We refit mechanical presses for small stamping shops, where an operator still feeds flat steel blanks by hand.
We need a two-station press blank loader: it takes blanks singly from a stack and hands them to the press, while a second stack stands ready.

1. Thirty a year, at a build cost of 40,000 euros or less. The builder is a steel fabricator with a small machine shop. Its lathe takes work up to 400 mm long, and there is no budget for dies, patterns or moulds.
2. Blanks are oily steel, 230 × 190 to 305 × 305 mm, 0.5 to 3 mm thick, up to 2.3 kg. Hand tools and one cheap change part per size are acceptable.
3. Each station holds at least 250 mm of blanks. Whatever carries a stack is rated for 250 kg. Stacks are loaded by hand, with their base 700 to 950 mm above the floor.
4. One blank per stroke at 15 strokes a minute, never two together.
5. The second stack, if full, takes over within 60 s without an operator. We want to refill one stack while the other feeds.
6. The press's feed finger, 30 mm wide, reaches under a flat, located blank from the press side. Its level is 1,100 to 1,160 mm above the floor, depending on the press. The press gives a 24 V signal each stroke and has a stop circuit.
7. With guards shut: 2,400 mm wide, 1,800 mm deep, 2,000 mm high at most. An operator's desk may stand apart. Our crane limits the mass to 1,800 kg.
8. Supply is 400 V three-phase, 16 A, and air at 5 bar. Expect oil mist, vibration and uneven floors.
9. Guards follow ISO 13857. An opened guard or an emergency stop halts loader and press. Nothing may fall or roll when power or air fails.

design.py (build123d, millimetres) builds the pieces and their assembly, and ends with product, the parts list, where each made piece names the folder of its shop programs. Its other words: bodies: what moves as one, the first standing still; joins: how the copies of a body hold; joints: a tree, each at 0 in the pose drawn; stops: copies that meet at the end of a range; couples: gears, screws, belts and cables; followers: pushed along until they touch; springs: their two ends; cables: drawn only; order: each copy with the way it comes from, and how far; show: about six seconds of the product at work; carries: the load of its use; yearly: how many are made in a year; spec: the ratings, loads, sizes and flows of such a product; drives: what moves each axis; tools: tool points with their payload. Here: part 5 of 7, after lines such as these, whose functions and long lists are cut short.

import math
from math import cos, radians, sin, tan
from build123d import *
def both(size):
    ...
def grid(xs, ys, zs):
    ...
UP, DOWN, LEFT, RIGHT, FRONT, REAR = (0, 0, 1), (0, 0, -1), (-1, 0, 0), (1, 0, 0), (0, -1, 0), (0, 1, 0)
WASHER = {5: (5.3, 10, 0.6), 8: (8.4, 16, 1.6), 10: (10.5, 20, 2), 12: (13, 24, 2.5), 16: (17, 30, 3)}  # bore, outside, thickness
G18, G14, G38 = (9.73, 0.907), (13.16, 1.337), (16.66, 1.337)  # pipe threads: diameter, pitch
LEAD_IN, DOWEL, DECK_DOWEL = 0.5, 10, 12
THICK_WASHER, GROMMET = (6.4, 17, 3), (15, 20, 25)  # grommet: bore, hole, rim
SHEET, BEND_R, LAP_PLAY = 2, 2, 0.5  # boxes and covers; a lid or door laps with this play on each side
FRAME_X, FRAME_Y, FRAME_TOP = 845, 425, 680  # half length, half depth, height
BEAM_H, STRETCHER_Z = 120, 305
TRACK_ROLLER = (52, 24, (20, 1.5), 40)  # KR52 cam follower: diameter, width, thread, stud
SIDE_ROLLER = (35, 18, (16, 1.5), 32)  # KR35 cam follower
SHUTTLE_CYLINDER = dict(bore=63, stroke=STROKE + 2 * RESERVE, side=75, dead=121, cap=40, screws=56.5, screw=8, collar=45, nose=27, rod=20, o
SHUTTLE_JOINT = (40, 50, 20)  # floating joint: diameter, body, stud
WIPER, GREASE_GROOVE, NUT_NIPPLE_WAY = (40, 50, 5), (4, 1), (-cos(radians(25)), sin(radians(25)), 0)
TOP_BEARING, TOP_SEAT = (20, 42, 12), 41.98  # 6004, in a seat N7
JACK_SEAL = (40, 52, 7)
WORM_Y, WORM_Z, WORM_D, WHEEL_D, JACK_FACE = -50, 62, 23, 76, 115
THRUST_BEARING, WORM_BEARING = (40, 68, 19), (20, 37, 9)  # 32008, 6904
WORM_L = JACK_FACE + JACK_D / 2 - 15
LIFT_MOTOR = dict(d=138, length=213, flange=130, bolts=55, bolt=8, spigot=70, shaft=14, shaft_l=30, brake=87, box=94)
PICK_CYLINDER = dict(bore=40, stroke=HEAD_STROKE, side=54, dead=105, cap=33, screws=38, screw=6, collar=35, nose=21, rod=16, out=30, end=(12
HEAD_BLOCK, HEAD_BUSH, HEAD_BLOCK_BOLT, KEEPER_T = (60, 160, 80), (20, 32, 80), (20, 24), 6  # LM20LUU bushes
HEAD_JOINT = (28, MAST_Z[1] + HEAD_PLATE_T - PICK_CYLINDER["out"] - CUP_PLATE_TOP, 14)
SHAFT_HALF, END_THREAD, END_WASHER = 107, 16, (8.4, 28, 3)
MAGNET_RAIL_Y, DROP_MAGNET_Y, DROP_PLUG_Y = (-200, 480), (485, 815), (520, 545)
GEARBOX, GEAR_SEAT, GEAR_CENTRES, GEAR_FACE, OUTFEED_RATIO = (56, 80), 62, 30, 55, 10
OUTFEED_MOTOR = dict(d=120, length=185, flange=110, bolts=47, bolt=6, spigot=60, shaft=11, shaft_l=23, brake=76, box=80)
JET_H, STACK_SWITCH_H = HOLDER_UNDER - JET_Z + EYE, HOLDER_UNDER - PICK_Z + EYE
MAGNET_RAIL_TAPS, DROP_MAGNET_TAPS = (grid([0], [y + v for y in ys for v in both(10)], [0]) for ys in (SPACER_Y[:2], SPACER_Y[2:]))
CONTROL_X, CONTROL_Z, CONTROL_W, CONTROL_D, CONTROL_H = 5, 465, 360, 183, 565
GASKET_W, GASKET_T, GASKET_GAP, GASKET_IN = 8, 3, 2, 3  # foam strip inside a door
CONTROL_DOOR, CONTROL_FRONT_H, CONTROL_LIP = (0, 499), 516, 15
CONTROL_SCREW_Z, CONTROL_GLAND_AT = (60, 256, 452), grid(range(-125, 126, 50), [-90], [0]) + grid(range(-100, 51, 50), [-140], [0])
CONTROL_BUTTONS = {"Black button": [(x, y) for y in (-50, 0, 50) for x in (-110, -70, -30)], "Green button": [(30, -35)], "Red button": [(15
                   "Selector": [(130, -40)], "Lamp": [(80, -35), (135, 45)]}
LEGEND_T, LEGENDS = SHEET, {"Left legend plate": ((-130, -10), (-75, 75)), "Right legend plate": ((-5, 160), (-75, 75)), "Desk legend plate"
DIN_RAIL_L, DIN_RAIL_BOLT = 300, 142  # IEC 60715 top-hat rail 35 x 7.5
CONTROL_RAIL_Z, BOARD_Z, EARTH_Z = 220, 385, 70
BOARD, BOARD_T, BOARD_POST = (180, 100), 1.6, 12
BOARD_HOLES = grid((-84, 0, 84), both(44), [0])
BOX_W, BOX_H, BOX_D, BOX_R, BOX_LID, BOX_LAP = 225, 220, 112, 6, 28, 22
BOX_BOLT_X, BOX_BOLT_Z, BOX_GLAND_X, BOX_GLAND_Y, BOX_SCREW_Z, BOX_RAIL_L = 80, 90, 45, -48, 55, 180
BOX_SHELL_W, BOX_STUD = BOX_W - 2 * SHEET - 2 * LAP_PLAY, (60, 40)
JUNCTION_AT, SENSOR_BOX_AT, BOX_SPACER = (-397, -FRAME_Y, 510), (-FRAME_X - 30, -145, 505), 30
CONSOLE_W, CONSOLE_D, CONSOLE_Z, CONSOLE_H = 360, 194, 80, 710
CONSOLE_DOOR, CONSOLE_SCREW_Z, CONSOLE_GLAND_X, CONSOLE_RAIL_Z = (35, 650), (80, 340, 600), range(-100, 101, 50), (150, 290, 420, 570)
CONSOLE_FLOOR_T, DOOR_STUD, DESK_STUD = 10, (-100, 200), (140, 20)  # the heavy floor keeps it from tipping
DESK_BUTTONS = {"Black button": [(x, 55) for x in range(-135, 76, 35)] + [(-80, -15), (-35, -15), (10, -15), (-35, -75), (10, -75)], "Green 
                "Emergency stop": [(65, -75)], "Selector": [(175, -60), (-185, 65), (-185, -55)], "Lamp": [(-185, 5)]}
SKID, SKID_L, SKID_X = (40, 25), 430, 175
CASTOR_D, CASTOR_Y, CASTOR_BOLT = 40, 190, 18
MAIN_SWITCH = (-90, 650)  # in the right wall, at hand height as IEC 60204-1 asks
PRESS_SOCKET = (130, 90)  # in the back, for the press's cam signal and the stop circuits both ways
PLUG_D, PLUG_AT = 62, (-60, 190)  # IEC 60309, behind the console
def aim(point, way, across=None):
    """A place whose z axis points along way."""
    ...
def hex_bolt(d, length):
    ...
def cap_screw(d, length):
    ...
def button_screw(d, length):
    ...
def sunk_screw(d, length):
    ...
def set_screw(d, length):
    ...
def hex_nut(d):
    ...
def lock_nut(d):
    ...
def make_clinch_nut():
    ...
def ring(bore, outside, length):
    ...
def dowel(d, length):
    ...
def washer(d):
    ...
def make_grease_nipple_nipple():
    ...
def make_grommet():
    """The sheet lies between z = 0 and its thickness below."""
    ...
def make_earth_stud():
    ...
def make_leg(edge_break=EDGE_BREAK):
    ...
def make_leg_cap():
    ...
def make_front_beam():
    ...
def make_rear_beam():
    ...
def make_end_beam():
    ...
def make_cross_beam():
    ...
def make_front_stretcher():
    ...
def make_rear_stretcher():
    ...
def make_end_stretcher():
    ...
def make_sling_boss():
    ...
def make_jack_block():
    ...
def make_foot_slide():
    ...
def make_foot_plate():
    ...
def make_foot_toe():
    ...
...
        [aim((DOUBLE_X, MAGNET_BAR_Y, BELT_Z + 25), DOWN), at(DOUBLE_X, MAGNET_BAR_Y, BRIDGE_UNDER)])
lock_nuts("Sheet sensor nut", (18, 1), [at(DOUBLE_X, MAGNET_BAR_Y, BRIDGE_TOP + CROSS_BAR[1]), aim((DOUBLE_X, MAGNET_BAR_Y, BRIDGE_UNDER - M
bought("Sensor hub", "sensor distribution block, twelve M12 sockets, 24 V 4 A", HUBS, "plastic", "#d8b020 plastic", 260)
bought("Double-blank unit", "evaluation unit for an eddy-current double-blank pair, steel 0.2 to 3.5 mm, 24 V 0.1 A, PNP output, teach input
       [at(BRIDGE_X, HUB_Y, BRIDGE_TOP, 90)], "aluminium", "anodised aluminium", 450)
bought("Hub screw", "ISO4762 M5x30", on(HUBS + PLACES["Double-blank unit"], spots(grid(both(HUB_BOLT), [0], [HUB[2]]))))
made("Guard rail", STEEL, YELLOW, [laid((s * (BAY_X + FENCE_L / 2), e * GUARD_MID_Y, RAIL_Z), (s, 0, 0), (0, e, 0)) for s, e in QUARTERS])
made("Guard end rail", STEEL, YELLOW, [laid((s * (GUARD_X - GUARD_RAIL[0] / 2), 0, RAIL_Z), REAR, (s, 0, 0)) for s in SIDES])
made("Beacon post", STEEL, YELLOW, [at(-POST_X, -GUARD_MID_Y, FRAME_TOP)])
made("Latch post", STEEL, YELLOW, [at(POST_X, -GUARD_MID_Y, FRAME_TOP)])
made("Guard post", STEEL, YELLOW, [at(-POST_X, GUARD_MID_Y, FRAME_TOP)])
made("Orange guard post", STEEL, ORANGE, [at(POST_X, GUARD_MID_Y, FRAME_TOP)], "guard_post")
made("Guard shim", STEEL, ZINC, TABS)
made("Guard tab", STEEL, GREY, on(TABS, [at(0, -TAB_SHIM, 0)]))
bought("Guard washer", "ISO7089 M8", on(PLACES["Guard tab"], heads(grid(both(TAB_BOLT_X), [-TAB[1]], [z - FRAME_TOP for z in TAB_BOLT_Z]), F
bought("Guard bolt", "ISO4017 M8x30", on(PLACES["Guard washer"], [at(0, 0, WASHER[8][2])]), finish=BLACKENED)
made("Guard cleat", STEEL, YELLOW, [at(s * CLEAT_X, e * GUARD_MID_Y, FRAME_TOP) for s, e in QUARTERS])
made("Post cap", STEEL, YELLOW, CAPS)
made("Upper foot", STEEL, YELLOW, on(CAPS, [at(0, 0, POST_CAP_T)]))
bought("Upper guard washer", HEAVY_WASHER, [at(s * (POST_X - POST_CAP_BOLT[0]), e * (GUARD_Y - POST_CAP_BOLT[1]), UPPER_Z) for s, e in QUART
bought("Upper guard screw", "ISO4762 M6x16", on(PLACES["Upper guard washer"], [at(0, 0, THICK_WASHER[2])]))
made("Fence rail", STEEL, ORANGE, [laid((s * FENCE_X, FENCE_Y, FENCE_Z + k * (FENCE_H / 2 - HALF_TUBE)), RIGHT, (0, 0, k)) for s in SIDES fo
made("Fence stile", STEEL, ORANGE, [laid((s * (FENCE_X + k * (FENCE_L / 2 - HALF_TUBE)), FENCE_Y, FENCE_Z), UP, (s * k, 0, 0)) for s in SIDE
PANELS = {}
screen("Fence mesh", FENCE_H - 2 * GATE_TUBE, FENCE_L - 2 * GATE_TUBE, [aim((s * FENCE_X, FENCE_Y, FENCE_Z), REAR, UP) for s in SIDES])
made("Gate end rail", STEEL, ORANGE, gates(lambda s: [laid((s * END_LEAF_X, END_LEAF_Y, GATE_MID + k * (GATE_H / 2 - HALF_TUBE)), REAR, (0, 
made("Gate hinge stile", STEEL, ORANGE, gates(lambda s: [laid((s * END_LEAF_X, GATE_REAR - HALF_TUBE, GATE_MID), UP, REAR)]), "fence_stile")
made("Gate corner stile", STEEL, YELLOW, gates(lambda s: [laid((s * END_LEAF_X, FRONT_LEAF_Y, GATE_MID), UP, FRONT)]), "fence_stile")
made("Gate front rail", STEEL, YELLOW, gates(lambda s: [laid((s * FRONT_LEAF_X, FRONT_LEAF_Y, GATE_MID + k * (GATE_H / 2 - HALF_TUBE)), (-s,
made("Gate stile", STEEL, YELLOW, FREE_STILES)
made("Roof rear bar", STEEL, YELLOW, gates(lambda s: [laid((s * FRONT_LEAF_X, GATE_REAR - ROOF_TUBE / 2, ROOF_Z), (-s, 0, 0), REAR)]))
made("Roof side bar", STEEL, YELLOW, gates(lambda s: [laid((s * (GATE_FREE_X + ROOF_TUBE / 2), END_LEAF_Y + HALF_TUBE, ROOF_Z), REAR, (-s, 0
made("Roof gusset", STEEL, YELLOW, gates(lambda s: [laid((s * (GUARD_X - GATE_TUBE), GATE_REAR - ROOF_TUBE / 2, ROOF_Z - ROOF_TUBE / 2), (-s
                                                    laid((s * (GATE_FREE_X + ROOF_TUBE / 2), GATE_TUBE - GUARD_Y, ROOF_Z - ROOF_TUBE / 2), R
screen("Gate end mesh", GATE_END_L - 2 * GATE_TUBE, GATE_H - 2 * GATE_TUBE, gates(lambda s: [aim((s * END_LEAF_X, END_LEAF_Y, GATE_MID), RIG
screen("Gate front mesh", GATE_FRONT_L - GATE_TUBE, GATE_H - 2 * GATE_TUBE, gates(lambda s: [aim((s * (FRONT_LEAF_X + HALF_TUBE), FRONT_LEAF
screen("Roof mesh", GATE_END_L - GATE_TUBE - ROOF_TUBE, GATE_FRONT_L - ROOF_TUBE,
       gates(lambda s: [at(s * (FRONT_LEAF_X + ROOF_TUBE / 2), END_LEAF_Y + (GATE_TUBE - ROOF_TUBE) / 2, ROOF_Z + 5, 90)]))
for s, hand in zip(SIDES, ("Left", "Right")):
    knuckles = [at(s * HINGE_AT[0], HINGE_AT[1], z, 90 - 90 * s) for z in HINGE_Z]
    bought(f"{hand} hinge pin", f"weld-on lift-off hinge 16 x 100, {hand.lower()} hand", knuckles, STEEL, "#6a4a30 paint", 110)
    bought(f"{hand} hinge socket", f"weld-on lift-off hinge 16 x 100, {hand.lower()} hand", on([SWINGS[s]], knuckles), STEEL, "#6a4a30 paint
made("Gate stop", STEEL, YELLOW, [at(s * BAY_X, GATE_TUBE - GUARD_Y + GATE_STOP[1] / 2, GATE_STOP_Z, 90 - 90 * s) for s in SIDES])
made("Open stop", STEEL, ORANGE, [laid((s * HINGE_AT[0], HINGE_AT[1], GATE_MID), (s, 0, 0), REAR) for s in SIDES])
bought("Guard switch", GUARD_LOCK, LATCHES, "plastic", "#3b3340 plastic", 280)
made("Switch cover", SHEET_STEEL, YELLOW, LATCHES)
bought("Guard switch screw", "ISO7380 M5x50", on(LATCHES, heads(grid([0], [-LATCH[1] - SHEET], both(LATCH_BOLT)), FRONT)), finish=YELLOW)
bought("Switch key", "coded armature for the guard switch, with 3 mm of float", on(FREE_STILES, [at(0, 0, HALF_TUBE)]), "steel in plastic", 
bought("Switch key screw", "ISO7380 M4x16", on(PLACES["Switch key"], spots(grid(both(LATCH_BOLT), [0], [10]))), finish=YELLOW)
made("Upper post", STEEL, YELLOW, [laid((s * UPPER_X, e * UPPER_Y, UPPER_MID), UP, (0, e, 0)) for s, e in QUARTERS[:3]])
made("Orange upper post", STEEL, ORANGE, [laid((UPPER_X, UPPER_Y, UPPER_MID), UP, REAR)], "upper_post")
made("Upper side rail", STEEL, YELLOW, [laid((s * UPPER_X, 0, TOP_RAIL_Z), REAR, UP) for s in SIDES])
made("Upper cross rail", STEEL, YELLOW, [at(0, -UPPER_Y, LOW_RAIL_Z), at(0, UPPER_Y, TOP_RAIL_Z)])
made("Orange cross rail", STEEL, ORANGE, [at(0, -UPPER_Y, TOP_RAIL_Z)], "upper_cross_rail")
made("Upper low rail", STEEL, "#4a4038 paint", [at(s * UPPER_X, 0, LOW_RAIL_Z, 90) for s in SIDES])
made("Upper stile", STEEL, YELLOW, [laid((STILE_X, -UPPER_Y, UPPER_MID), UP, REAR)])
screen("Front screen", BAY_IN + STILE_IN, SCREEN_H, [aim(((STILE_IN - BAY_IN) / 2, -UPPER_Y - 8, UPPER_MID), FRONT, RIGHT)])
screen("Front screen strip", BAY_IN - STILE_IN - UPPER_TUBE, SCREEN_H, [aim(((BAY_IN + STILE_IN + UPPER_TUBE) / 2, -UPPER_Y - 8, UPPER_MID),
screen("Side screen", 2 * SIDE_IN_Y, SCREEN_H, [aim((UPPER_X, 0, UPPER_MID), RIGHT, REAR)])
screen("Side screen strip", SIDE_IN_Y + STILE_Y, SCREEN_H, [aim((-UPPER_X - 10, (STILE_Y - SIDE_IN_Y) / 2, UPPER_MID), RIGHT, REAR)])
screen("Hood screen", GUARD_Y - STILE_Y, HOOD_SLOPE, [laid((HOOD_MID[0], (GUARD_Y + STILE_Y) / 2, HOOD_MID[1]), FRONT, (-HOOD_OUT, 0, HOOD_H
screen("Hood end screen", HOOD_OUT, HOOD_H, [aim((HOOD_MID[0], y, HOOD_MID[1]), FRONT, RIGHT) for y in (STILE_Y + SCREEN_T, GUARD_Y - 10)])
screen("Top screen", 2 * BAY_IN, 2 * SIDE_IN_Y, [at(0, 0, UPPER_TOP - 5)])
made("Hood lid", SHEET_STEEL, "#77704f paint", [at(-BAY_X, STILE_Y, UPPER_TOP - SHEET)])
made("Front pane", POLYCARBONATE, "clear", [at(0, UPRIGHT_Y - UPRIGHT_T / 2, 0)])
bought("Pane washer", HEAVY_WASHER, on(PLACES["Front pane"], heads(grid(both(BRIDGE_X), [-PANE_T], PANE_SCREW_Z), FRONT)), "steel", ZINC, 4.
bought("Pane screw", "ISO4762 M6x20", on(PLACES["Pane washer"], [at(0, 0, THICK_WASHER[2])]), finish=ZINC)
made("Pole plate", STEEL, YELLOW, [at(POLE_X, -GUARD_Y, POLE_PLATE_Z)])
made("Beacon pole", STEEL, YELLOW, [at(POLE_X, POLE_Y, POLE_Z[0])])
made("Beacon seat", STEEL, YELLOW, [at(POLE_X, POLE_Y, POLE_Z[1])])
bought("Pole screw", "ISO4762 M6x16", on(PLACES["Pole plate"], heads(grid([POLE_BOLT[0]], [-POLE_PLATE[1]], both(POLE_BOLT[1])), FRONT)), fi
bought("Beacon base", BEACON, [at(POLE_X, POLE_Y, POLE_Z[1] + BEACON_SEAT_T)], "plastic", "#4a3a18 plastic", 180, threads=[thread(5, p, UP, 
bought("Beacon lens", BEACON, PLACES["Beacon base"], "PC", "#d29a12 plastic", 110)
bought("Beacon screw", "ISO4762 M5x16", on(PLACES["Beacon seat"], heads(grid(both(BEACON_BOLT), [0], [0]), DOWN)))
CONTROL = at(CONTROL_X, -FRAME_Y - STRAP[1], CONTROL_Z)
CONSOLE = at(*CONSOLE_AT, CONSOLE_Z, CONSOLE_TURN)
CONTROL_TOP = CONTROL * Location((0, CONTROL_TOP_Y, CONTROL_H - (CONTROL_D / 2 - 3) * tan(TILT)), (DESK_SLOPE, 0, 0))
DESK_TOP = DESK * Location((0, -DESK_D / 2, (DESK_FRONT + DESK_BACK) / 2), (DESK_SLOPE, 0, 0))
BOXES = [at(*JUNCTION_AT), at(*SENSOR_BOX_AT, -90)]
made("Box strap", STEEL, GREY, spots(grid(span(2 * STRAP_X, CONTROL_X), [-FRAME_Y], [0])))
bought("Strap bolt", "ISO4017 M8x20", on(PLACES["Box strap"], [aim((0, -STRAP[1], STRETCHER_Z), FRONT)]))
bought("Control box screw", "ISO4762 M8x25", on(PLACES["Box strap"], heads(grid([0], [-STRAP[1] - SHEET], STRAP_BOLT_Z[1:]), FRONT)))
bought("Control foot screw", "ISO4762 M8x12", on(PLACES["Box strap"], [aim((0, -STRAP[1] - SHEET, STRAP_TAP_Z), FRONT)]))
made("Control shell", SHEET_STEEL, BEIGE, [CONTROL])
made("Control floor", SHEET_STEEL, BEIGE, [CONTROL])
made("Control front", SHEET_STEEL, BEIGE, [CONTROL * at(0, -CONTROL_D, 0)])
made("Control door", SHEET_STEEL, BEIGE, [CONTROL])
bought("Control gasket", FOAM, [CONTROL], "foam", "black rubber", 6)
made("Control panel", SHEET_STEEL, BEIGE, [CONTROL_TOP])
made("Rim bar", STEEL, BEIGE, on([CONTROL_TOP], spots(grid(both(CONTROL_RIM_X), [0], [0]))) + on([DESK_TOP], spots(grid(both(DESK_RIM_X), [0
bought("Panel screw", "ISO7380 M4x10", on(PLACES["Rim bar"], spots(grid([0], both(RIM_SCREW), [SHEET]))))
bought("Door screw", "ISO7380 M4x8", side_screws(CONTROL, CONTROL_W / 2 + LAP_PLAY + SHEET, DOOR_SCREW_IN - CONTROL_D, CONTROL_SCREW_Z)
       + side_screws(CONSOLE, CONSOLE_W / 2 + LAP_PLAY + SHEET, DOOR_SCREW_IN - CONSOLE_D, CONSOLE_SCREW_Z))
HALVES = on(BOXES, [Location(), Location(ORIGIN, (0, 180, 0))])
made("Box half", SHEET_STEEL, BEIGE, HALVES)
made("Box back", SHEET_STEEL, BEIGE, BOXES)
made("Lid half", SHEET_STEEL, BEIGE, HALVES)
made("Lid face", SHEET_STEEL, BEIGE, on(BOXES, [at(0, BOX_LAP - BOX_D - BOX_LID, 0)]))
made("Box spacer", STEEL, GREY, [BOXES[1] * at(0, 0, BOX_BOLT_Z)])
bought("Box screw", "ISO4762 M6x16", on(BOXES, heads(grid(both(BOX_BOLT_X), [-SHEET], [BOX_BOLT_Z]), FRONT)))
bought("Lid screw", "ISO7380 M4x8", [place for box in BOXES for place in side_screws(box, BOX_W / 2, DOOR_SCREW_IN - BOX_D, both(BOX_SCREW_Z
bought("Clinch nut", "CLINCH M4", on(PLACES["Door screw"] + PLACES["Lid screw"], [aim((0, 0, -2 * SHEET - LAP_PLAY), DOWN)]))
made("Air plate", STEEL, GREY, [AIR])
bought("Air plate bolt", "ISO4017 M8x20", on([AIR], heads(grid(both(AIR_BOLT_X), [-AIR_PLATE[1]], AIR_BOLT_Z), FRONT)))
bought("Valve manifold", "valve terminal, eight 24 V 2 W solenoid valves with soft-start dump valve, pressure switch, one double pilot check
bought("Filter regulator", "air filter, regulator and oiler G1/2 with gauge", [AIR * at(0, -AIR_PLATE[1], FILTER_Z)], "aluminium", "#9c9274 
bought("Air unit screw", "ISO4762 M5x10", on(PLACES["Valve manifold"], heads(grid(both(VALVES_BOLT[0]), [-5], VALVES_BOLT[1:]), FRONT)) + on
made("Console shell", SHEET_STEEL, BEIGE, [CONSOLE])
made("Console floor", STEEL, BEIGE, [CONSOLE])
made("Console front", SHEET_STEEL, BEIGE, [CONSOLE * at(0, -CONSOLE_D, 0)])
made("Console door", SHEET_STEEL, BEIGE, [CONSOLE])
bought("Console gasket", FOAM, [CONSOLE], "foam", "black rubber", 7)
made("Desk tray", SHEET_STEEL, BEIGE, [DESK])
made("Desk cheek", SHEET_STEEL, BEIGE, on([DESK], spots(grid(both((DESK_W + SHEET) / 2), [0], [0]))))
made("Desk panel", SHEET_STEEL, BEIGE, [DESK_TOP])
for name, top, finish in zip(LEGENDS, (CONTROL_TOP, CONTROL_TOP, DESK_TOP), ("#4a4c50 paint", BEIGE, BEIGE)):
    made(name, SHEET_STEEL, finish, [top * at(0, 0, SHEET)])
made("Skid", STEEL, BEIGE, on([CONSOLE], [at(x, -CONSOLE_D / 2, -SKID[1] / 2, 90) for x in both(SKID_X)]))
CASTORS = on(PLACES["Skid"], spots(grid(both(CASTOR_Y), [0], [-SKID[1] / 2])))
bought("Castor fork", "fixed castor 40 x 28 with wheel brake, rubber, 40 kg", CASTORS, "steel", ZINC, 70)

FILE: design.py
bought("Castor wheel", "fixed castor 40 x 28 with wheel brake, rubber, 40 kg", on(CASTORS, [aim((0, 0, CASTOR_D / 2 + SKID[1] - CONSOLE_Z), REAR)]), "rubber", "black rubber", 45)
bought("Castor screw", "ISO7380 M4x8", on(CASTORS, heads(grid(both(CASTOR_BOLT), [0], [-2.5]), DOWN)))
CONTROLS = {"Black button": ("push button 22 mm, 1 NO", BLACK), "Green button": ("start button 22 mm, 1 NO", "#1f6b3a plastic"), "Red button": ("stop button 22 mm, 1 NC", "#c0392b plastic"),
            "Emergency stop": ("emergency stop 22 mm, 40 mm head, twist to release, 2 NC", "#c0392b plastic"), "Selector": ("selector switch 22 mm, 2 NO", BLACK),
            "Lamp": ("signal lamp 22 mm, 24 V", "#e8e4d0 plastic")}
PANEL_LEGENDS = list(LEGENDS)[:2], list(LEGENDS)[2:]
for name, (what, finish) in CONTROLS.items():
    seats = [(top * at(x, y, 0), any(covers(plate, x, y) for plate in plates))
             for top, buttons, plates in ((CONTROL_TOP, CONTROL_BUTTONS, PANEL_LEGENDS[0]), (DESK_TOP, DESK_BUTTONS, PANEL_LEGENDS[1])) for x, y in buttons[name]]
    bought(name, what, [seat * at(0, 0, SHEET + LEGEND_T * plated) for seat, plated in seats], "plastic", finish, 20, threads=[thread((22, 1), ORIGIN, DOWN, 18, True)])
    bought(name + " block", what, [seat for seat, _ in seats], "plastic", "#404448 plastic", 35, threads=[thread((22, 1), ORIGIN, DOWN, 17)])
ISOLATOR = "three-pole main switch, 400 V 16 A, lockable, 22 mm mounting"
bought("Main switch", ISOLATOR, [CONSOLE * aim((CONSOLE_W / 2, *MAIN_SWITCH), RIGHT, UP)], "plastic", "#c0392b plastic", 20, threads=[thread((22, 1), ORIGIN, DOWN, 18, True)])
bought("Main switch block", ISOLATOR, on(PLACES["Main switch"], [at(0, 0, -SHEET)]), "plastic", "#404448 plastic", 60, threads=[thread((22, 1), ORIGIN, DOWN, 17)])
bought("Press socket", "keyed sixteen-pole panel socket, 24 V, 22 mm mounting", [CONSOLE * aim((PRESS_SOCKET[0], 0, PRESS_SOCKET[1]), REAR)], "plastic", BLACK, 25,
       threads=[thread((22, 1), ORIGIN, DOWN, 18, True)])
lock_nuts("Press socket nut", (22, 1), on(PLACES["Press socket"], [aim((0, 0, -SHEET), DOWN)]))
LONG_RAILS = [CONTROL * aim((0, -SHEET, CONTROL_RAIL_Z), FRONT, RIGHT)] + [CONSOLE * aim((0, -SHEET, z), FRONT, RIGHT) for z in CONSOLE_RAIL_Z]
SHORT_RAILS = on(BOXES, [aim((0, -SHEET, -BOX_BOLT_Z / 3), FRONT, RIGHT)])
bought("Mounting rail", "top-hat rail 35 x 7.5, 300 long", LONG_RAILS, "steel", ZINC, 105)
bought("Short mounting rail", "top-hat rail 35 x 7.5, 180 long", SHORT_RAILS, "steel", ZINC, 63)
RAIL_HOLES = on(LONG_RAILS, spots(grid(both(DIN_RAIL_BOLT), [0], [0]))) + on(SHORT_RAILS, spots(grid(both(BOX_RAIL_L / 2 - 8), [0], [0])))
bought("Mounting rail screw", "ISO7380 M4x8", on(RAIL_HOLES, [aim((0, 0, -SHEET), DOWN)]))
bought("Mounting rail nut", "ISO4032 M4", on(RAIL_HOLES, [at(0, 0, 1)]))
RAILS = LONG_RAILS + SHORT_RAILS
DEVICES = {  # what it is; width, height, depth and poles; grams; the rail and the place on it of each copy
    "Terminal row": ("row of 24 two-tier rail terminals 2.5 mm2 with earth terminals and end clamps", (140, 48, 48, 24), 260, [(2, 0), (5, 0), (6, 0)]),
    "Signal terminal row": ("row of 48 two-tier rail terminals 1.5 mm2 with end clamps, for 24 V only", (265, 48, 48, 48), 500, [(0, 0), (1, 0)]),
    "Breaker": ("three-pole circuit breaker, 400 V 4 A, curve D", (45, 90, 78, 3), 290, [(3, -115)]),
    "Line contactor": ("safety contactor 400 V 12 A with mirror contact, coil 24 V 3 W", (45, 85, 95, 4), 380, [(3, -69)]),
    "Contactor": ("contactor 400 V 9 A with overload relay, brake contact and mirror contact, coil 24 V 3 W", (45, 100, 95, 4), 480, [(3, -23), (3, 23), (3, 69)]),
    "Safety relay": ("two-channel safety relay with feedback loop, 24 V, four contacts", (45, 100, 115, 6), 260, [(3, 115)]),
    "Power supply": ("rail power supply 400 V to 24 V 5 A, 120 W, fused", (55, 125, 115, 4), 650, [(4, -108)]),
    "Controller": ("programmable controller, 24 V, 64 inputs and 24 transistor outputs", (185, 90, 86, 28), 850, [(4, 15)]),
    "Gate relay": ("two-channel safety relay, 24 V, two contacts", (22.5, 100, 115, 3), 180, [(4, 122)])}
for name, (what, sizes, grams, seats) in DEVICES.items():
    bought(name, what, [RAILS[k] * at(x, 0, 0) for k, x in seats], "plastic with brass terminals", "#8a8f94 plastic", grams)
BOARD_AT = CONTROL * aim((0, -SHEET - BOARD_POST, BOARD_Z), FRONT, RIGHT)
made("Driver board", "FR4", "green", [BOARD_AT])
bought("Board post", "hexagon standoff M4 x 12, tapped through", on([BOARD_AT * at(0, 0, -BOARD_POST)], spots(BOARD_HOLES)), "brass", "brass", 3, threads=[thread(4, ORIGIN, UP, BOARD_POST)])
bought("Board screw", "ISO7380 M4x6", on([BOARD_AT * at(0, 0, BOARD_T)], spots(BOARD_HOLES)) + on(PLACES["Board post"], [aim((0, 0, -SHEET), DOWN)]))
EARTH_POINTS = [frame * aim((0, -SHEET, EARTH_Z), FRONT) for frame in (CONTROL, CONSOLE)] + [aim((JUNCTION_AT[0] - BOX_GLAND_X, -FRAME_Y, STRETCHER_Z), FRONT)]
# Studs inside the 400 V junction box, its lid, the console's door and its desk; the paint is masked there
bought("Earth stud", "weld stud M5 x 12, ISO 13918 PT, steel 4.8, copper plated",
       [BOXES[0] * aim((BOX_STUD[0], -SHEET, BOX_STUD[1]), FRONT), BOXES[0] * aim((-BOX_STUD[0], BOX_LAP - BOX_D - BOX_LID, BOX_STUD[1]), REAR),
        CONSOLE * aim((DOOR_STUD[0], -CONSOLE_D - SHEET - GASKET_GAP, DOOR_STUD[1]), REAR), DESK_TOP * aim((*DESK_STUD, 0), DOWN)], STEEL, "copper", 2, threads=[thread(5, (0, 0, 1), UP, 11, True)])
STUD_SEATS = on(PLACES["Earth stud"], [at(0, 0, 1)])
bought("Toothed washer", "toothed lock washer DIN 6798 A 5.3", EARTH_POINTS + STUD_SEATS, "steel", ZINC, 0.3)
bought("Earth screw", "ISO4762 M5x10", on(EARTH_POINTS, [at(0, 0, WASHER[5][2])]), finish="brass")
bought("Earth nut", "ISO4032 M5", [frame * aim((0, 0, EARTH_Z), REAR) for frame in (CONTROL, CONSOLE)] + on(STUD_SEATS, [at(0, 0, WASHER[5][2])]), finish="brass")
bought("Mains plug", "five-pole industrial plug, 400 V 16 A, with cord grip", [CONSOLE * aim((*PLUG_AT, PLUG_D / 2 - CONSOLE_Z), REAR)], "PA6", "#a3281e plastic", 190)
CONTROL_GLANDS, BOX_GLANDS, CONSOLE_GLANDS = range(1, 11), (range(11, 15), range(15, 19)), range(19, 24)  # their numbers; the console's floor is tapped for its own
SHEET_GLANDS = on([CONTROL], heads(CONTROL_GLAND_AT, DOWN)) + on(HALVES, spots(grid(both(BOX_GLAND_X), [BOX_GLAND_Y], [BOX_H / 2])))
GLAND = "cable gland M20 x 1.5 with lock nut, for cables of 6 to 12 mm"
bought("Gland", GLAND, SHEET_GLANDS + on([CONSOLE], heads(grid(CONSOLE_GLAND_X, [-CONSOLE_D / 2], [0]), DOWN)), "PA6", BLACK, 12, threads=[thread((20, 1.5), ORIGIN, DOWN, 10, True)])
bought("Gland nut", GLAND, on(SHEET_GLANDS, [at(0, 0, -SHEET)]), "PA6", BLACK, 3, threads=[thread((20, 1.5), ORIGIN, DOWN, 6)])


def placed(name, piece):
    return [place * piece for place in PLACES[name]]


if __name__ == "__main__":
    assembly = Compound(children=[
        *placed("Leg", make_leg()),  # Leg
        *placed("Leg cap", make_leg_cap()),  # Leg cap
        *placed("Front beam", make_front_beam()),  # Front beam
        *placed("Rear beam", make_rear_beam()),  # Rear beam
        *placed("End beam", make_end_beam()),  # End beam
        *placed("Cross beam", make_cross_beam()),  # Cross beam
        *placed("Front stretcher", make_front_stretcher()),  # Front stretcher
        *placed("Rear stretcher", make_rear_stretcher()),  # Rear stretcher
        *placed("End stretcher", make_end_stretcher()),  # End stretcher
        *placed("Sling boss", make_sling_boss()),  # Sling boss
        *placed("Jack block", make_jack_block()),  # Jack block
        *placed("Foot slide", make_foot_slide()),  # Foot slide
        *placed("Foot plate", make_foot_plate()),  # Foot plate
        *placed("Foot toe", make_foot_toe()),  # Foot toe
        *placed("Foot lug", make_foot_lug()),  # Foot lug
        *placed("Foot rib", make_foot_rib()),  # Foot rib
        *placed("Foot washer", washer(16)),  # Foot washer
        *placed("Foot bolt", hex_bolt(16, 40)),  # Foot bolt
        *placed("Levelling screw", hex_bolt(20, 260)),  # Levelling screw
        *placed("Levelling nut", hex_nut(20)),  # Levelling nut
        *placed("Rail", make_rail()),  # Rail
        *placed("Rear rail", make_rear_rail()),  # Rear rail
        *placed("Rail screw", cap_screw(8, 65)),  # Rail screw
        *placed("Rail dowel", dowel(10, 60)),  # Rail dowel
        *placed("Table", make_table()),  # Table
        *placed("Drive lug", make_drive_lug()),  # Drive lug
        *placed("Stop dog", make_stop_dog()),  # Stop dog
        *placed("Stop block", make_stop_block()),  # Stop block
        *placed("Stop screw", hex_bolt(16, 80)),  # Stop screw
        *placed("Stop nut", hex_nut(16)),  # Stop nut
        *placed("Absorber body", make_absorber_body()),  # Absorber body
        *placed("Absorber plunger", make_absorber_plunger()),  # Absorber plunger
        *placed("Absorber nut", lock_nut(20)),  # Absorber nut
        *placed("Shuttle switch", barrel_sensor(12, 70)),  # Shuttle switch
        *placed("Hold-down post", make_hold_down_post()),  # Hold-down post
        *placed("Hold-down claw", make_hold_down_claw()),  # Hold-down claw
        *placed("Claw screw", cap_screw(10, 35)),  # Claw screw
        *placed("Roller block", make_roller_block()),  # Roller block
        *placed("Roller block screw", cap_screw(10, 65)),  # Roller block screw
        *placed("Track roller stud", follower_stud(*TRACK_ROLLER)),  # Track roller stud
        *placed("Track roller", follower_ring(*TRACK_ROLLER)),  # Track roller
        *placed("Side roller stud", follower_stud(*SIDE_ROLLER)),  # Side roller stud
        *placed("Side roller", follower_ring(*SIDE_ROLLER)),  # Side roller
        *placed("Shuttle cylinder", cylinder_body(**SHUTTLE_CYLINDER)),  # Shuttle cylinder
        *placed("Shuttle cylinder rod", cylinder_rod(**SHUTTLE_CYLINDER)),  # Shuttle cylinder rod
        *placed("Rod lock", make_rod_lock()),  # Rod lock
        *placed("Rod lock elbow", air_elbow(G18, 6)),  # Rod lock elbow
        *placed("Shuttle elbow", air_elbow(G38, 8)),  # Shuttle elbow
        *placed("Shuttle joint", floating_joint(*SHUTTLE_JOINT, 16)),  # Shuttle joint
        *placed("Cylinder bracket", make_cylinder_bracket()),  # Cylinder bracket
        *placed("Cylinder pad", make_cylinder_pad()),  # Cylinder pad
        *placed("Shuttle cylinder screw", cap_screw(8, 20)),  # Shuttle cylinder screw
        *placed("Bracket screw", cap_screw(8, 20)),  # Bracket screw
        *placed("Magazine bar", make_magazine_bar()),  # Magazine bar
        *placed("Bar washer", washer(10)),  # Bar washer
        *placed("Bar screw", cap_screw(10, 35)),  # Bar screw
        *placed("Post shoe", make_post_shoe()),  # Post shoe
        *placed("Magazine post", make_magazine_post()),  # Magazine post
        *placed("Post brace", make_post_brace()),  # Post brace
        *placed("Shoe washer", washer(8)),  # Shoe washer
        *placed("Magazine screw", cap_screw(8, 20)),  # Magazine screw
        *placed("Stack plate", make_stack_plate()),  # Stack plate
        *placed("Lift deck", make_lift_deck()),  # Lift deck
        *placed("Lift hanger", make_lift_hanger()),  # Lift hanger
        *placed("Lift floor", make_lift_floor()),  # Lift floor
        *placed("Deck screw", cap_screw(10, 40)),  # Deck screw
        *placed("Deck dowel", dowel(DECK_DOWEL, 35)),  # Deck dowel
        *placed("Hanger top screw", hex_bolt(12, 45)),  # Hanger top screw
        *placed("Hanger foot screw", hex_bolt(12, 45)),  # Hanger foot screw
        *placed("Lift bush", make_lift_bush()),  # Lift bush
        *placed("Rod wiper", ring(*WIPER)),  # Rod wiper
        *placed("Lift rod", make_lift_rod()),  # Lift rod
        *placed("Crosshead", make_crosshead()),  # Crosshead
        *placed("Pusher", make_pusher()),  # Pusher
        *placed("Crosshead screw", cap_screw(12, 40)),  # Crosshead screw
        *placed("Pusher screw", sunk_screw(12, 30)),  # Pusher screw
        *placed("Jack housing", make_jack_housing()),  # Jack housing
        *placed("Jack screw", make_jack_screw()),  # Jack screw
        *placed("Jack worm", worm(WORM_D, WORM_L, LIFT_MOTOR["shaft"], LIFT_MOTOR["shaft_l"])),  # Jack worm
        *placed("Jack thrust bearing", ring(*THRUST_BEARING)),  # Jack thrust bearing
        *placed("Jack worm bearing", ring(WORM_BEARING[0] + 0.05, *WORM_BEARING[1:])),  # Jack worm bearing
        *placed("Jack seal", ring(*JACK_SEAL)),  # Jack seal
        *placed("Jack cap", make_jack_cap()),  # Jack cap
        *placed("Lift nut", make_lift_nut()),  # Lift nut
        *placed("Grease nipple", make_grease_nipple_nipple()),  # Grease nipple
        *placed("Lift nut screw", cap_screw(6, 35)),  # Lift nut screw
        *placed("Jack bolt", cap_screw(12, 35)),  # Jack bolt
        *placed("Top bearing inner ring", ring(TOP_BEARING[0], 27, TOP_BEARING[2])),  # Top bearing inner ring
        *placed("Top bearing outer ring", ring(27.2, *TOP_BEARING[1:])),  # Top bearing outer ring
        *placed("Lift motor", motor_housing(**LIFT_MOTOR)),  # Lift motor
        *placed("Lift motor stator", motor_stator(**LIFT_MOTOR)),  # Lift motor stator
        *placed("Lift motor rotor", motor_rotor(**LIFT_MOTOR)),  # Lift motor rotor
        *placed("Lift motor brake", motor_brake(**LIFT_MOTOR)),  # Lift motor brake
        *placed("Lift motor screw", cap_screw(8, 20)),  # Lift motor screw
        *placed("Lift switch", barrel_sensor(12, 50)),  # Lift switch
        *placed("Switch nut", lock_nut(12)),  # Switch nut
        *placed("Lift cover", make_lift_cover()),  # Lift cover
        *placed("Motor side cover", make_motor_side_cover()),  # Motor side cover
        *placed("Lift cover screw", button_screw(6, 12)),  # Lift cover screw
        *placed("Grommet", make_grommet()),  # Grommet
        *placed("Lock cylinder", make_lock_cylinder()),  # Lock cylinder
        *placed("Lock cylinder rod", make_lock_cylinder_rod()),  # Lock cylinder rod
        *placed("Lock elbow", air_elbow(G18, 6)),  # Lock elbow
        *placed("Lock pin", make_lock_pin()),  # Lock pin
        *placed("Lock guide", make_lock_guide()),  # Lock guide
        *placed("Lock screw", cap_screw(6, 45)),  # Lock screw
        *placed("Upright", make_upright()),  # Upright
        *placed("Upright foot", make_upright_foot()),  # Upright foot
        *placed("Column", make_column()),  # Column
        *placed("Column foot", make_column_foot()),  # Column foot
        *placed("Side beam", make_side_beam()),  # Side beam
        *placed("Cross bar", make_cross_bar()),  # Cross bar
        *placed("Magnet bar", make_magnet_bar()),  # Magnet bar
        *placed("Mast", make_mast()),  # Mast
        *placed("Bridge bolt", hex_bolt(12, 35)),  # Bridge bolt
        *placed("Head foot plate", make_head_foot_plate()),  # Head foot plate
        *placed("Head top plate", make_head_top_plate()),  # Head top plate
        *placed("Head rod", make_head_rod()),  # Head rod
        *placed("Head foot screw", cap_screw(8, 25)),  # Head foot screw
        *placed("Head top screw", cap_screw(8, 25)),  # Head top screw
        *placed("Head block", make_head_block()),  # Head block
        *placed("Bush keeper", make_bush_keeper()),  # Bush keeper
        *placed("Head bush", ring(HEAD_BUSH[0] + 0.04, *HEAD_BUSH[1:])),  # Head bush
        *placed("Cup plate", make_cup_plate()),  # Cup plate
        *placed("Upper head bush", make_upper_head_bush()),  # Upper head bush
        *placed("Upper bush screw", cap_screw(5, 20)),  # Upper bush screw
        *placed("Keeper screw", sunk_screw(6, 20)),  # Keeper screw

        *placed("Head block screw", cap_screw(6, 30)),  # Head block screw
        *placed("Pick cylinder", cylinder_body(**PICK_CYLINDER)),  # Pick cylinder
        *placed("Pick cylinder rod", cylinder_rod(**PICK_CYLINDER)),  # Pick cylinder rod
        *placed("Reed switch", make_reed_switch()),  # Reed switch
        *placed("Pick elbow", air_elbow(G14, 8)),  # Pick elbow
        *placed("Pick cylinder screw", cap_screw(6, 25)),  # Pick cylinder screw
        *placed("Head joint", floating_joint(*HEAD_JOINT, 12)),  # Head joint
        *placed("Head cover", make_head_cover()),  # Head cover
        *placed("Head cover lid", make_head_cover_lid()),  # Head cover lid
        *placed("Head cover screw", button_screw(6, 12)),  # Head cover screw
        *placed("Stem sleeve", make_stem_sleeve()),  # Stem sleeve
        *placed("Cup stem", make_cup_stem()),  # Cup stem
        *placed("Stem spring", make_stem_spring()),  # Stem spring
        *placed("Cup fitting", make_cup_fitting()),  # Cup fitting
        *placed("Suction cup", make_suction_cup()),  # Suction cup
        *placed("Stem connector", make_stem_connector()),  # Stem connector
        *placed("Ejector", make_ejector()),  # Ejector
        *placed("Ejector screw", cap_screw(5, 20)),  # Ejector screw
        *placed("Conveyor side", make_conveyor_side()),  # Conveyor side
        *placed("Belt guard", make_belt_guard()),  # Belt guard
        *placed("Idler guard", make_idler_guard()),  # Idler guard
        *placed("Belt guard screw", button_screw(5, 10)),  # Belt guard screw
        *placed("Take-up plate", make_take_up_plate()),  # Take-up plate
        *placed("Take-up washer", washer(8)),  # Take-up washer
        *placed("Take-up screw", cap_screw(8, 25)),  # Take-up screw
        *placed("Tension block", make_tension_block()),  # Tension block
        *placed("Tension screw", hex_bolt(6, 55)),  # Tension screw
        *placed("Tension nut", hex_nut(6)),  # Tension nut
        *placed("Conveyor spacer", make_conveyor_spacer()),  # Conveyor spacer
        *placed("Spacer screw", cap_screw(8, 25)),  # Spacer screw
        *placed("Magnet rail", magnet_rail(MAGNET_RAIL_Y, MAGNET_RAIL_TAPS)),  # Magnet rail
        *placed("Drop magnet", magnet_rail(DROP_MAGNET_Y, DROP_MAGNET_TAPS, DROP_PLUG_Y)),  # Drop magnet
        *placed("Gauge", make_gauge()),  # Gauge
        *placed("Gauge screw", cap_screw(6, 35)),  # Gauge screw
        *placed("Exit switch", barrel_sensor(12, 60)),  # Exit switch
        *placed("Exit switch nut", lock_nut(12)),  # Exit switch nut
        *placed("Nest plate", make_nest_plate()),  # Nest plate
        *placed("Nest post", make_nest_post()),  # Nest post
        *placed("Nest screw", cap_screw(12, 65)),  # Nest screw
        *placed("Nest guide", make_nest_guide()),  # Nest guide
        *placed("Guide washer", washer(10)),  # Guide washer
        *placed("Guide screw", cap_screw(10, 35)),  # Guide screw
        *placed("Magnet rail screw", cap_screw(5, 40)),  # Magnet rail screw
        *placed("Conveyor screw", cap_screw(8, 30)),  # Conveyor screw
        *placed("Idler shaft", make_idler_shaft()),  # Idler shaft
        *placed("Drive shaft", make_drive_shaft()),  # Drive shaft
        *placed("Pulley", make_pulley()),  # Pulley
        *placed("Pulley set screw", set_screw(6, 8)),  # Pulley set screw
        *placed("Key", make_key()),  # Key
        *placed("Belt", make_belt()),  # Belt
        *placed("Bearing housing", make_bearing_housing()),  # Bearing housing
        *placed("Bearing insert", make_bearing_insert()),  # Bearing insert
        *placed("Bearing grub screw", set_screw(6, 5)),  # Bearing grub screw
        *placed("Bearing washer", washer(10)),  # Bearing washer
        *placed("Bearing screw", cap_screw(10, 25)),  # Bearing screw
        *placed("Gear post", make_gear_post()),  # Gear post
        *placed("Gear plate", make_gear_plate()),  # Gear plate
        *placed("Gear post screw", cap_screw(8, 65)),  # Gear post screw
        *placed("Gearbox screw", cap_screw(6, 20)),  # Gearbox screw
        *placed("Gearbox", make_gearbox()),  # Gearbox
        *placed("Gearbox wheel", make_gearbox_wheel()),  # Gearbox wheel
        *placed("Gearbox worm", worm(18, GEAR_FACE + 25, OUTFEED_MOTOR["shaft"], OUTFEED_MOTOR["shaft_l"])),  # Gearbox worm
        *placed("Shaft end washer", ring(*END_WASHER)),  # Shaft end washer
        *placed("Shaft end screw", cap_screw(8, 16)),  # Shaft end screw
        *placed("Outfeed motor", motor_housing(**OUTFEED_MOTOR)),  # Outfeed motor
        *placed("Outfeed motor stator", motor_stator(**OUTFEED_MOTOR)),  # Outfeed motor stator
        *placed("Outfeed motor rotor", motor_rotor(**OUTFEED_MOTOR)),  # Outfeed motor rotor
        *placed("Outfeed motor brake", motor_brake(**OUTFEED_MOTOR)),  # Outfeed motor brake
        *placed("Separator holder", make_separator_holder()),  # Separator holder
        *placed("Holder washer", washer(8)),  # Holder washer
        *placed("Holder screw", cap_screw(8, 16)),  # Holder screw
        *placed("Separator slide", make_separator_slide()),  # Separator slide
        *placed("Separator slide rod", make_separator_slide_rod()),  # Separator slide rod
        *placed("Slide screw", sunk_screw(6, 16)),  # Slide screw
        *placed("Separator magnet", make_separator_magnet()),  # Separator magnet
        *placed("Separator screw", cap_screw(6, 20)),  # Separator screw
        *placed("Air jet", block_unit(22, 26, JET_H, 5)),  # Air jet
        *placed("Stack switch", block_unit(14, 26, STACK_SWITCH_H, 5)),  # Stack switch
        *placed("Jet screw", cap_screw(5, 16)),  # Jet screw
        *placed("Magazine switch", make_magazine_switch()),  # Magazine switch
        *placed("Switch washer", washer(12)),  # Switch washer
        *placed("Switch screw", cap_screw(12, 35)),  # Switch screw
        *placed("Sheet sensor", barrel_sensor(18, 100)),  # Sheet sensor
        *placed("Sheet sensor nut", lock_nut(18)),  # Sheet sensor nut
        *placed("Sensor hub", make_sensor_hub()),  # Sensor hub
        *placed("Double-blank unit", make_double_blank_unit()),  # Double-blank unit
        *placed("Hub screw", cap_screw(5, 30)),  # Hub screw
        *placed("Guard rail", make_guard_rail()),  # Guard rail
        *placed("Guard end rail", make_guard_end_rail()),  # Guard end rail
        *placed("Beacon post", make_beacon_post()),  # Beacon post
        *placed("Latch post", make_latch_post()),  # Latch post
        *placed("Guard post", make_guard_post()),  # Guard post
        *placed("Orange guard post", make_guard_post()),  # Orange guard post
        *placed("Guard tab", make_guard_tab()),  # Guard tab
        *placed("Guard shim", make_guard_shim()),  # Guard shim
        *placed("Guard washer", washer(8)),  # Guard washer
        *placed("Guard bolt", hex_bolt(8, 30)),  # Guard bolt
        *placed("Guard cleat", make_guard_cleat()),  # Guard cleat
        *placed("Post cap", make_post_cap()),  # Post cap
        *placed("Upper foot", make_upper_foot()),  # Upper foot
        *placed("Upper guard washer", ring(*THICK_WASHER)),  # Upper guard washer
        *placed("Upper guard screw", cap_screw(6, 16)),  # Upper guard screw
        *placed("Fence rail", make_fence_rail()),  # Fence rail
        *placed("Fence stile", make_fence_stile()),  # Fence stile
        *placed("Fence mesh", wire_screen(*PANELS["Fence mesh"])),  # Fence mesh
        *placed("Gate end rail", make_gate_end_rail()),  # Gate end rail
        *placed("Gate hinge stile", make_fence_stile()),  # Gate hinge stile
        *placed("Gate corner stile", make_fence_stile()),  # Gate corner stile
        *placed("Gate front rail", make_gate_front_rail()),  # Gate front rail
        *placed("Gate stile", make_gate_stile()),  # Gate stile
        *placed("Roof rear bar", make_roof_rear_bar()),  # Roof rear bar
        *placed("Roof side bar", make_roof_side_bar()),  # Roof side bar
        *placed("Roof gusset", make_roof_gusset()),  # Roof gusset
        *placed("Gate end mesh", wire_screen(*PANELS["Gate end mesh"])),  # Gate end mesh
        *placed("Gate front mesh", wire_screen(*PANELS["Gate front mesh"])),  # Gate front mesh
        *placed("Roof mesh", wire_screen(*PANELS["Roof mesh"])),  # Roof mesh
        *placed("Left hinge pin", hinge_half(-1, True)),  # Left hinge pin
        *placed("Left hinge socket", hinge_half(1, False)),  # Left hinge socket
        *placed("Right hinge pin", hinge_half(1, True)),  # Right hinge pin
        *placed("Right hinge socket", hinge_half(-1, False)),  # Right hinge socket
        *placed("Gate stop", make_gate_stop()),  # Gate stop
        *placed("Open stop", make_open_stop()),  # Open stop
        *placed("Guard switch", make_guard_switch()),  # Guard switch
        *placed("Switch cover", make_switch_cover()),  # Switch cover
        *placed("Guard switch screw", button_screw(5, 50)),  # Guard switch screw
        *placed("Switch key", make_switch_key()),  # Switch key
        *placed("Switch key screw", button_screw(4, 16)),  # Switch key screw
        *placed("Upper post", make_upper_post()),  # Upper post
        *placed("Orange upper post", make_upper_post()),  # Orange upper post
        *placed("Upper side rail", make_upper_side_rail()),  # Upper side rail
        *placed("Upper cross rail", make_upper_cross_rail()),  # Upper cross rail
        *placed("Orange cross rail", make_upper_cross_rail()),  # Orange cross rail
        *placed("Upper low rail", make_upper_low_rail()),  # Upper low rail
        *placed("Upper stile", make_upper_stile()),  # Upper stile
        *placed("Front screen", wire_screen(*PANELS["Front screen"])),  # Front screen
        *placed("Front screen strip", wire_screen(*PANELS["Front screen strip"])),  # Front screen strip
        *placed("Side screen", wire_screen(*PANELS["Side screen"])),  # Side screen
        *placed("Side screen strip", wire_screen(*PANELS["Side screen strip"])),  # Side screen strip
        *placed("Hood screen", wire_screen(*PANELS["Hood screen"])),  # Hood screen
        *placed("Hood end screen", wire_screen(*PANELS["Hood end screen"], corner=True)),  # Hood end screen
        *placed("Top screen", wire_screen(*PANELS["Top screen"])),  # Top screen
        *placed("Hood lid", make_hood_lid()),  # Hood lid
        *placed("Front pane", make_front_pane()),  # Front pane
        *placed("Pane washer", ring(*THICK_WASHER)),  # Pane washer
        *placed("Pane screw", cap_screw(6, 20)),  # Pane screw
        *placed("Pole plate", make_pole_plate()),  # Pole plate
        *placed("Beacon pole", make_beacon_pole()),  # Beacon pole
        *placed("Beacon seat", make_beacon_seat()),  # Beacon seat
        *placed("Pole screw", cap_screw(6, 16)),  # Pole screw
        *placed("Beacon base", make_beacon_base()),  # Beacon base
        *placed("Beacon lens", make_beacon_lens()),  # Beacon lens
        *placed("Beacon screw", cap_screw(5, 16)),  # Beacon screw
        *placed("Box strap", make_box_strap()),  # Box strap
        *placed("Strap bolt", hex_bolt(8, 20)),  # Strap bolt
        *placed("Control box screw", cap_screw(8, 25)),  # Control box screw
        *placed("Control foot screw", cap_screw(8, 12)),  # Control foot screw
        *placed("Control shell", make_control_shell()),  # Control shell
        *placed("Control floor", make_control_floor()),  # Control floor
        *placed("Control front", make_control_front()),  # Control front
        *placed("Control door", make_control_door()),  # Control door
        *placed("Control gasket", gasket(CONTROL_W, CONTROL_D, CONTROL_DOOR)),  # Control gasket
        *placed("Control panel", make_control_panel()),  # Control panel
        *placed("Rim bar", make_rim_bar()),  # Rim bar
        *placed("Panel screw", button_screw(4, 10)),  # Panel screw
        *placed("Door screw", button_screw(4, 8)),  # Door screw
        *placed("Box half", make_box_half()),  # Box half
        *placed("Box back", make_box_back()),  # Box back
        *placed("Lid half", make_lid_half()),  # Lid half
        *placed("Lid face", make_lid_face()),  # Lid face
        *placed("Box spacer", make_box_spacer()),  # Box spacer
        *placed("Box screw", cap_screw(6, 16)),  # Box screw
        *placed("Lid screw", button_screw(4, 8)),  # Lid screw
        *placed("Clinch nut", make_clinch_nut()),  # Clinch nut
        *placed("Air plate", make_air_plate()),  # Air plate
        *placed("Air plate bolt", hex_bolt(8, 20)),  # Air plate bolt
        *placed("Valve manifold", make_valve_manifold()),  # Valve manifold
        *placed("Filter regulator", make_filter_regulator()),  # Filter regulator
        *placed("Air unit screw", cap_screw(5, 10)),  # Air unit screw
        *placed("Console shell", make_console_shell()),  # Console shell
        *placed("Console floor", make_console_floor()),  # Console floor
        *placed("Console front", make_console_front()),  # Console front
        *placed("Console door", make_console_door()),  # Console door
        *placed("Console gasket", gasket(CONSOLE_W, CONSOLE_D, CONSOLE_DOOR)),  # Console gasket
        *placed("Desk tray", make_desk_tray()),  # Desk tray
        *placed("Desk cheek", make_desk_cheek()),  # Desk cheek
        *placed("Desk panel", make_desk_panel()),  # Desk panel
        *placed("Left legend plate", make_left_legend_plate()),  # Left legend plate
        *placed("Right legend plate", make_right_legend_plate()),  # Right legend plate
        *placed("Desk legend plate", make_desk_legend_plate()),  # Desk legend plate
        *placed("Skid", make_skid()),  # Skid
        *placed("Castor fork", make_castor_fork()),  # Castor fork
        *placed("Castor wheel", make_castor_wheel()),  # Castor wheel
        *placed("Castor screw", button_screw(4, 8)),  # Castor screw
        *placed("Black button", operator("button")),  # Black button
        *placed("Black button block", make_contact_block()),  # Black button block
        *placed("Green button", operator("button")),  # Green button
        *placed("Green button block", make_contact_block()),  # Green button block
        *placed("Red button", operator("button")),  # Red button
        *placed("Red button block", make_contact_block()),  # Red button block
        *placed("Emergency stop", operator("mushroom")),  # Emergency stop
        *placed("Emergency stop block", make_contact_block()),  # Emergency stop block
        *placed("Selector", operator("knob")),  # Selector
        *placed("Selector block", make_contact_block()),  # Selector block
        *placed("Lamp", operator("lens")),  # Lamp
        *placed("Lamp block", make_contact_block()),  # Lamp block
        *placed("Main switch", operator("knob")),  # Main switch
        *placed("Main switch block", make_contact_block()),  # Main switch block
        *placed("Press socket", make_press_socket()),  # Press socket
        *placed("Press socket nut", lock_nut(22)),  # Press socket nut
        *placed("Mounting rail", din_rail(DIN_RAIL_L)),  # Mounting rail
        *placed("Short mounting rail", din_rail(BOX_RAIL_L)),  # Short mounting rail
        *placed("Mounting rail screw", button_screw(4, 8)),  # Mounting rail screw
        *placed("Mounting rail nut", hex_nut(4)),  # Mounting rail nut
        *placed("Terminal row", rail_device(*DEVICES["Terminal row"][1])),  # Terminal row
        *placed("Signal terminal row", rail_device(*DEVICES["Signal terminal row"][1])),  # Signal terminal row
        *placed("Breaker", rail_device(*DEVICES["Breaker"][1])),  # Breaker
        *placed("Line contactor", rail_device(*DEVICES["Line contactor"][1])),  # Line contactor
        *placed("Contactor", rail_device(*DEVICES["Contactor"][1])),  # Contactor
        *placed("Safety relay", rail_device(*DEVICES["Safety relay"][1])),  # Safety relay
        *placed("Power supply", rail_device(*DEVICES["Power supply"][1])),  # Power supply
        *placed("Controller", rail_device(*DEVICES["Controller"][1])),  # Controller
        *placed("Gate relay", rail_device(*DEVICES["Gate relay"][1])),  # Gate relay
        *placed("Driver board", make_driver_board()),  # Driver board
        *placed("Board post", make_board_post()),  # Board post
        *placed("Board screw", button_screw(4, 6)),  # Board screw
        *placed("Earth stud", make_earth_stud()),  # Earth stud
        *placed("Toothed washer", washer(5)),  # Toothed washer
        *placed("Earth screw", cap_screw(5, 10)),  # Earth screw
        *placed("Earth nut", hex_nut(5)),  # Earth nut
        *placed("Mains plug", make_mains_plug()),  # Mains plug
        *placed("Gland", make_gland()),  # Gland
        *placed("Gland nut", make_gland_nut()),  # Gland nut
    ])

def c(name, *numbers):
    """Names of a piece's copies: those numbered, or all."""
    return [f"{name}-{k}" for k in numbers or range(1, len(PLACES[name]) + 1)]


def every(*names):
    return [copy for name in names for copy in c(name)]


def share(names, k, among):
    """The copies of these pieces that go to unit k (from 0) of so many like units."""
    return [copy for name in names for copy in c(name)[k * len(PLACES[name]) // among:(k + 1) * len(PLACES[name]) // among]]


def place_of(copy):
    name, _, number = copy.rpartition("-")
    return PLACES[name][int(number) - 1]


def axis_of(copy):
    return [round(v, 5) for v in place_of(copy).z_axis.direction]


def point_of(copy, *local):
    return [round(v, 3) for v in (place_of(copy) * Location(local or ORIGIN)).position]


def nearest(copy, others, count=1):
    return sorted(others, key=lambda other: (place_of(other).position - place_of(copy).position).length)[:count]


def joined(how, first, second, count=1):
    """Each of the first copies with the nearest of the second."""
    first, second = (every(x) if isinstance(x, str) else x for x in (first, second))
    return [[copy, other, how] for copy in first for other in nearest(copy, second, count)]


def welds(first, second, count=1):
    return joined("weld", first, second, count)


# What moves as one. Feet, magazine bars and posts, separator holders, nest guides and take-ups are set with a spanner and clamped, and are listed as fixed;
# the console, on its braked castors, is listed with the frame
GATE_TUBES = ["Gate hinge stile", "Gate end rail", "Gate corner stile", "Gate front rail", "Gate stile", "Roof rear bar", "Roof side bar"]
GATE_PARTS = GATE_TUBES + ["Roof gusset", "Gate end mesh", "Gate front mesh", "Roof mesh", "Switch key", "Switch key screw"]
HANDS = ("Left", "Right")
bodies = {
    "frame": c("Front beam"),
    "table": every("Table", "Drive lug", "Stop dog", "Roller block", "Roller block screw", "Track roller stud", "Side roller stud", "Shuttle joint", "Shuttle cylinder rod",
                   "Magazine bar", "Bar washer", "Bar screw", "Post shoe", "Magazine post", "Post brace", "Shoe washer", "Magazine screw"),
    **{copy.lower(): [copy] for copy in every("Track roller", "Side roller", "Stack plate", "Absorber plunger")},
    "lock pin": every("Lock pin", "Lock cylinder rod"),
    "lift": every("Crosshead", "Lift rod", "Pusher", "Crosshead screw", "Pusher screw", "Lift nut", "Lift nut screw") + c("Grease nipple", 3),
    "lift screw": every("Jack screw", "Top bearing inner ring"),
    "lift rotor": every("Lift motor rotor", "Jack worm"),
    "head": every("Cup plate", "Head block", "Bush keeper", "Keeper screw", "Head bush", "Head block screw", "Head joint", "Pick cylinder rod", "Stem sleeve", "Stem spring", "Ejector", "Ejector screw",
                  "Upper head bush", "Upper bush screw"),
    **{f"separator {k + 1}": share(["Separator slide rod", "Separator magnet", "Separator screw"], k, 2) for k in range(2)},
    **{f"stem {k + 1}": share(["Cup stem", "Cup fitting", "Suction cup", "Stem connector"], k, 4) for k in range(4)},
    "drive shaft": every("Drive shaft", "Gearbox wheel", "Shaft end washer", "Shaft end screw") + c("Key", 3, 4, 5) + share(["Pulley", "Pulley set screw", "Bearing insert", "Bearing grub screw"], 1, 2),
    "idler shaft": every("Idler shaft") + c("Key", 1, 2) + share(["Pulley", "Pulley set screw", "Bearing insert", "Bearing grub screw"], 0, 2),
    "outfeed rotor": every("Outfeed motor rotor", "Gearbox worm"),
    **{f"{hand.lower()} gate": share(GATE_PARTS, k, 2) + c(f"{hand} hinge socket") for k, hand in enumerate(HANDS)},
}

# Sections and plates are MIG welded, by fillets and at the mitres by butt seams; sheet, mesh and screens are stitched; earth studs are stud welded.
# Roller studs, floating joints, the lock pin and every screw on a moving body are set with thread locker.
POSTS = every("Beacon post", "Guard post", "Latch post", "Orange guard post")
UPPER_POSTS, CROSS_RAILS, LONG_BEAMS = every("Upper post", "Orange upper post"), every("Upper cross rail", "Orange cross rail"), every("Front beam", "Rear beam")
CLINCHES = [[nut, wall, "press"] for nut, wall in zip(c("Clinch nut"), c("Control shell") * 6 + c("Console shell") * 6 + c("Box half", 2, 1, 2, 1, 4, 3, 4, 3))]
joins = [
    *CLINCHES,
    *welds(LONG_BEAMS + every("Front stretcher", "Rear stretcher", "End beam", "End stretcher"), "Leg", 2), *welds("Cross beam", LONG_BEAMS, 2),
    *welds(every("Leg cap", "Jack block"), "Leg"), *welds("Sling boss", LONG_BEAMS), *welds(every("Stop block", "Box spacer"), "End beam"), *welds("Cylinder pad", "Front beam"), *welds("Hold-down post", LONG_BEAMS),
    *welds(every("Foot plate", "Foot toe", "Foot lug", "Foot rib"), "Foot slide"), *welds("Foot rib", "Foot plate"), *welds(every("Drive lug", "Stop dog"), "Table"),
    *[[a, b, "weld"] for shoe, post, brace in zip(c("Post shoe"), c("Magazine post"), c("Post brace")) for a, b in ((post, shoe), (brace, shoe), (brace, post))],
    *joined("press", every("Lift bush", "Rod wiper", "Top bearing outer ring"), "Lift deck"), *joined("press", "Top bearing inner ring", "Jack screw"), *joined("press", "Jack cap", "Jack housing"),
    *joined("press", "Rail dowel", every("Rail", "Rear rail")), *joined("press", "Deck dowel", "Lift deck"),
    *welds("Upright", "Upright foot"), *[[column, foot, "weld"] for column, foot in zip(c("Column"), c("Column foot"))], *welds(every("Upright", "Column", "Mast"), "Side beam"), *welds(every("Cross bar", "Magnet bar"), "Side beam", 2),
    *welds("Head cover", "Head cover lid"), *welds("Tension block", "Conveyor side"),
    *welds("Guard rail", "Guard end rail"), *welds(every("Guard rail", "Guard tab", "Post cap", "Gate stop"), POSTS), *welds("Guard cleat", "Guard rail"),
    *welds("Fence stile", "Fence rail", 2), *welds(c("Fence rail", 1, 3), "Guard rail"), *welds(c("Fence stile", 1, 3), POSTS), *welds("Fence mesh", "Fence rail", 2),
    *welds(every("Left hinge pin", "Right hinge pin", "Open stop"), "Fence stile"), *welds(every("Left hinge socket", "Right hinge socket"), "Gate hinge stile"),
    *welds(every("Gate hinge stile", "Gate corner stile", "Gate end mesh"), "Gate end rail", 2), *welds(every("Gate stile", "Gate corner stile", "Gate front mesh"), "Gate front rail", 2),
    *welds("Roof rear bar", "Gate hinge stile"), *welds(every("Roof rear bar", "Roof mesh"), "Roof side bar"), *welds("Roof mesh", "Roof rear bar"), *welds("Roof side bar", c("Gate front rail", 2, 4)),
    *welds(c("Roof gusset", 1, 3), "Roof rear bar"), *welds(c("Roof gusset", 2, 4), "Roof side bar"),
    *welds(UPPER_POSTS, "Upper foot"), *welds(every("Upper side rail", "Upper low rail") + CROSS_RAILS, UPPER_POSTS, 2), *welds(every("Upper stile", "Front screen", "Front screen strip"), CROSS_RAILS, 2),
    *welds(every("Side screen", "Side screen strip", "Hood lid"), "Upper side rail"), *welds(every("Side screen", "Side screen strip", "Hood screen"), "Upper low rail"),
    *welds("Top screen", "Upper side rail", 2), *welds(every("Hood screen", "Hood end screen"), "Hood lid"), *welds(every("Pole plate", "Beacon seat"), "Beacon pole"),
    *welds(every("Control floor", "Control front") + c("Rim bar", 1, 2), "Control shell"), *welds("Box half", "Box back"), *welds("Lid half", "Lid face"),
    *welds(every("Console floor", "Console front", "Desk tray"), "Console shell"), *welds("Skid", "Console floor"), *welds("Desk cheek", "Desk tray"), *welds(c("Rim bar", 3, 4), "Desk cheek"),
    *[[stud, wall, "weld"] for stud, wall in zip(c("Earth stud"), ("Box back-1", "Lid face-1", "Console door-1", "Desk panel-1"))],
    ["Control gasket-1", "Control door-1", "glue"], ["Console gasket-1", "Console door-1", "glue"],
    *[[copy, (c("Mounting rail") + c("Short mounting rail"))[rail], "snap"] for name, device in DEVICES.items() for copy, (rail, _) in zip(c(name), device[3])],
]
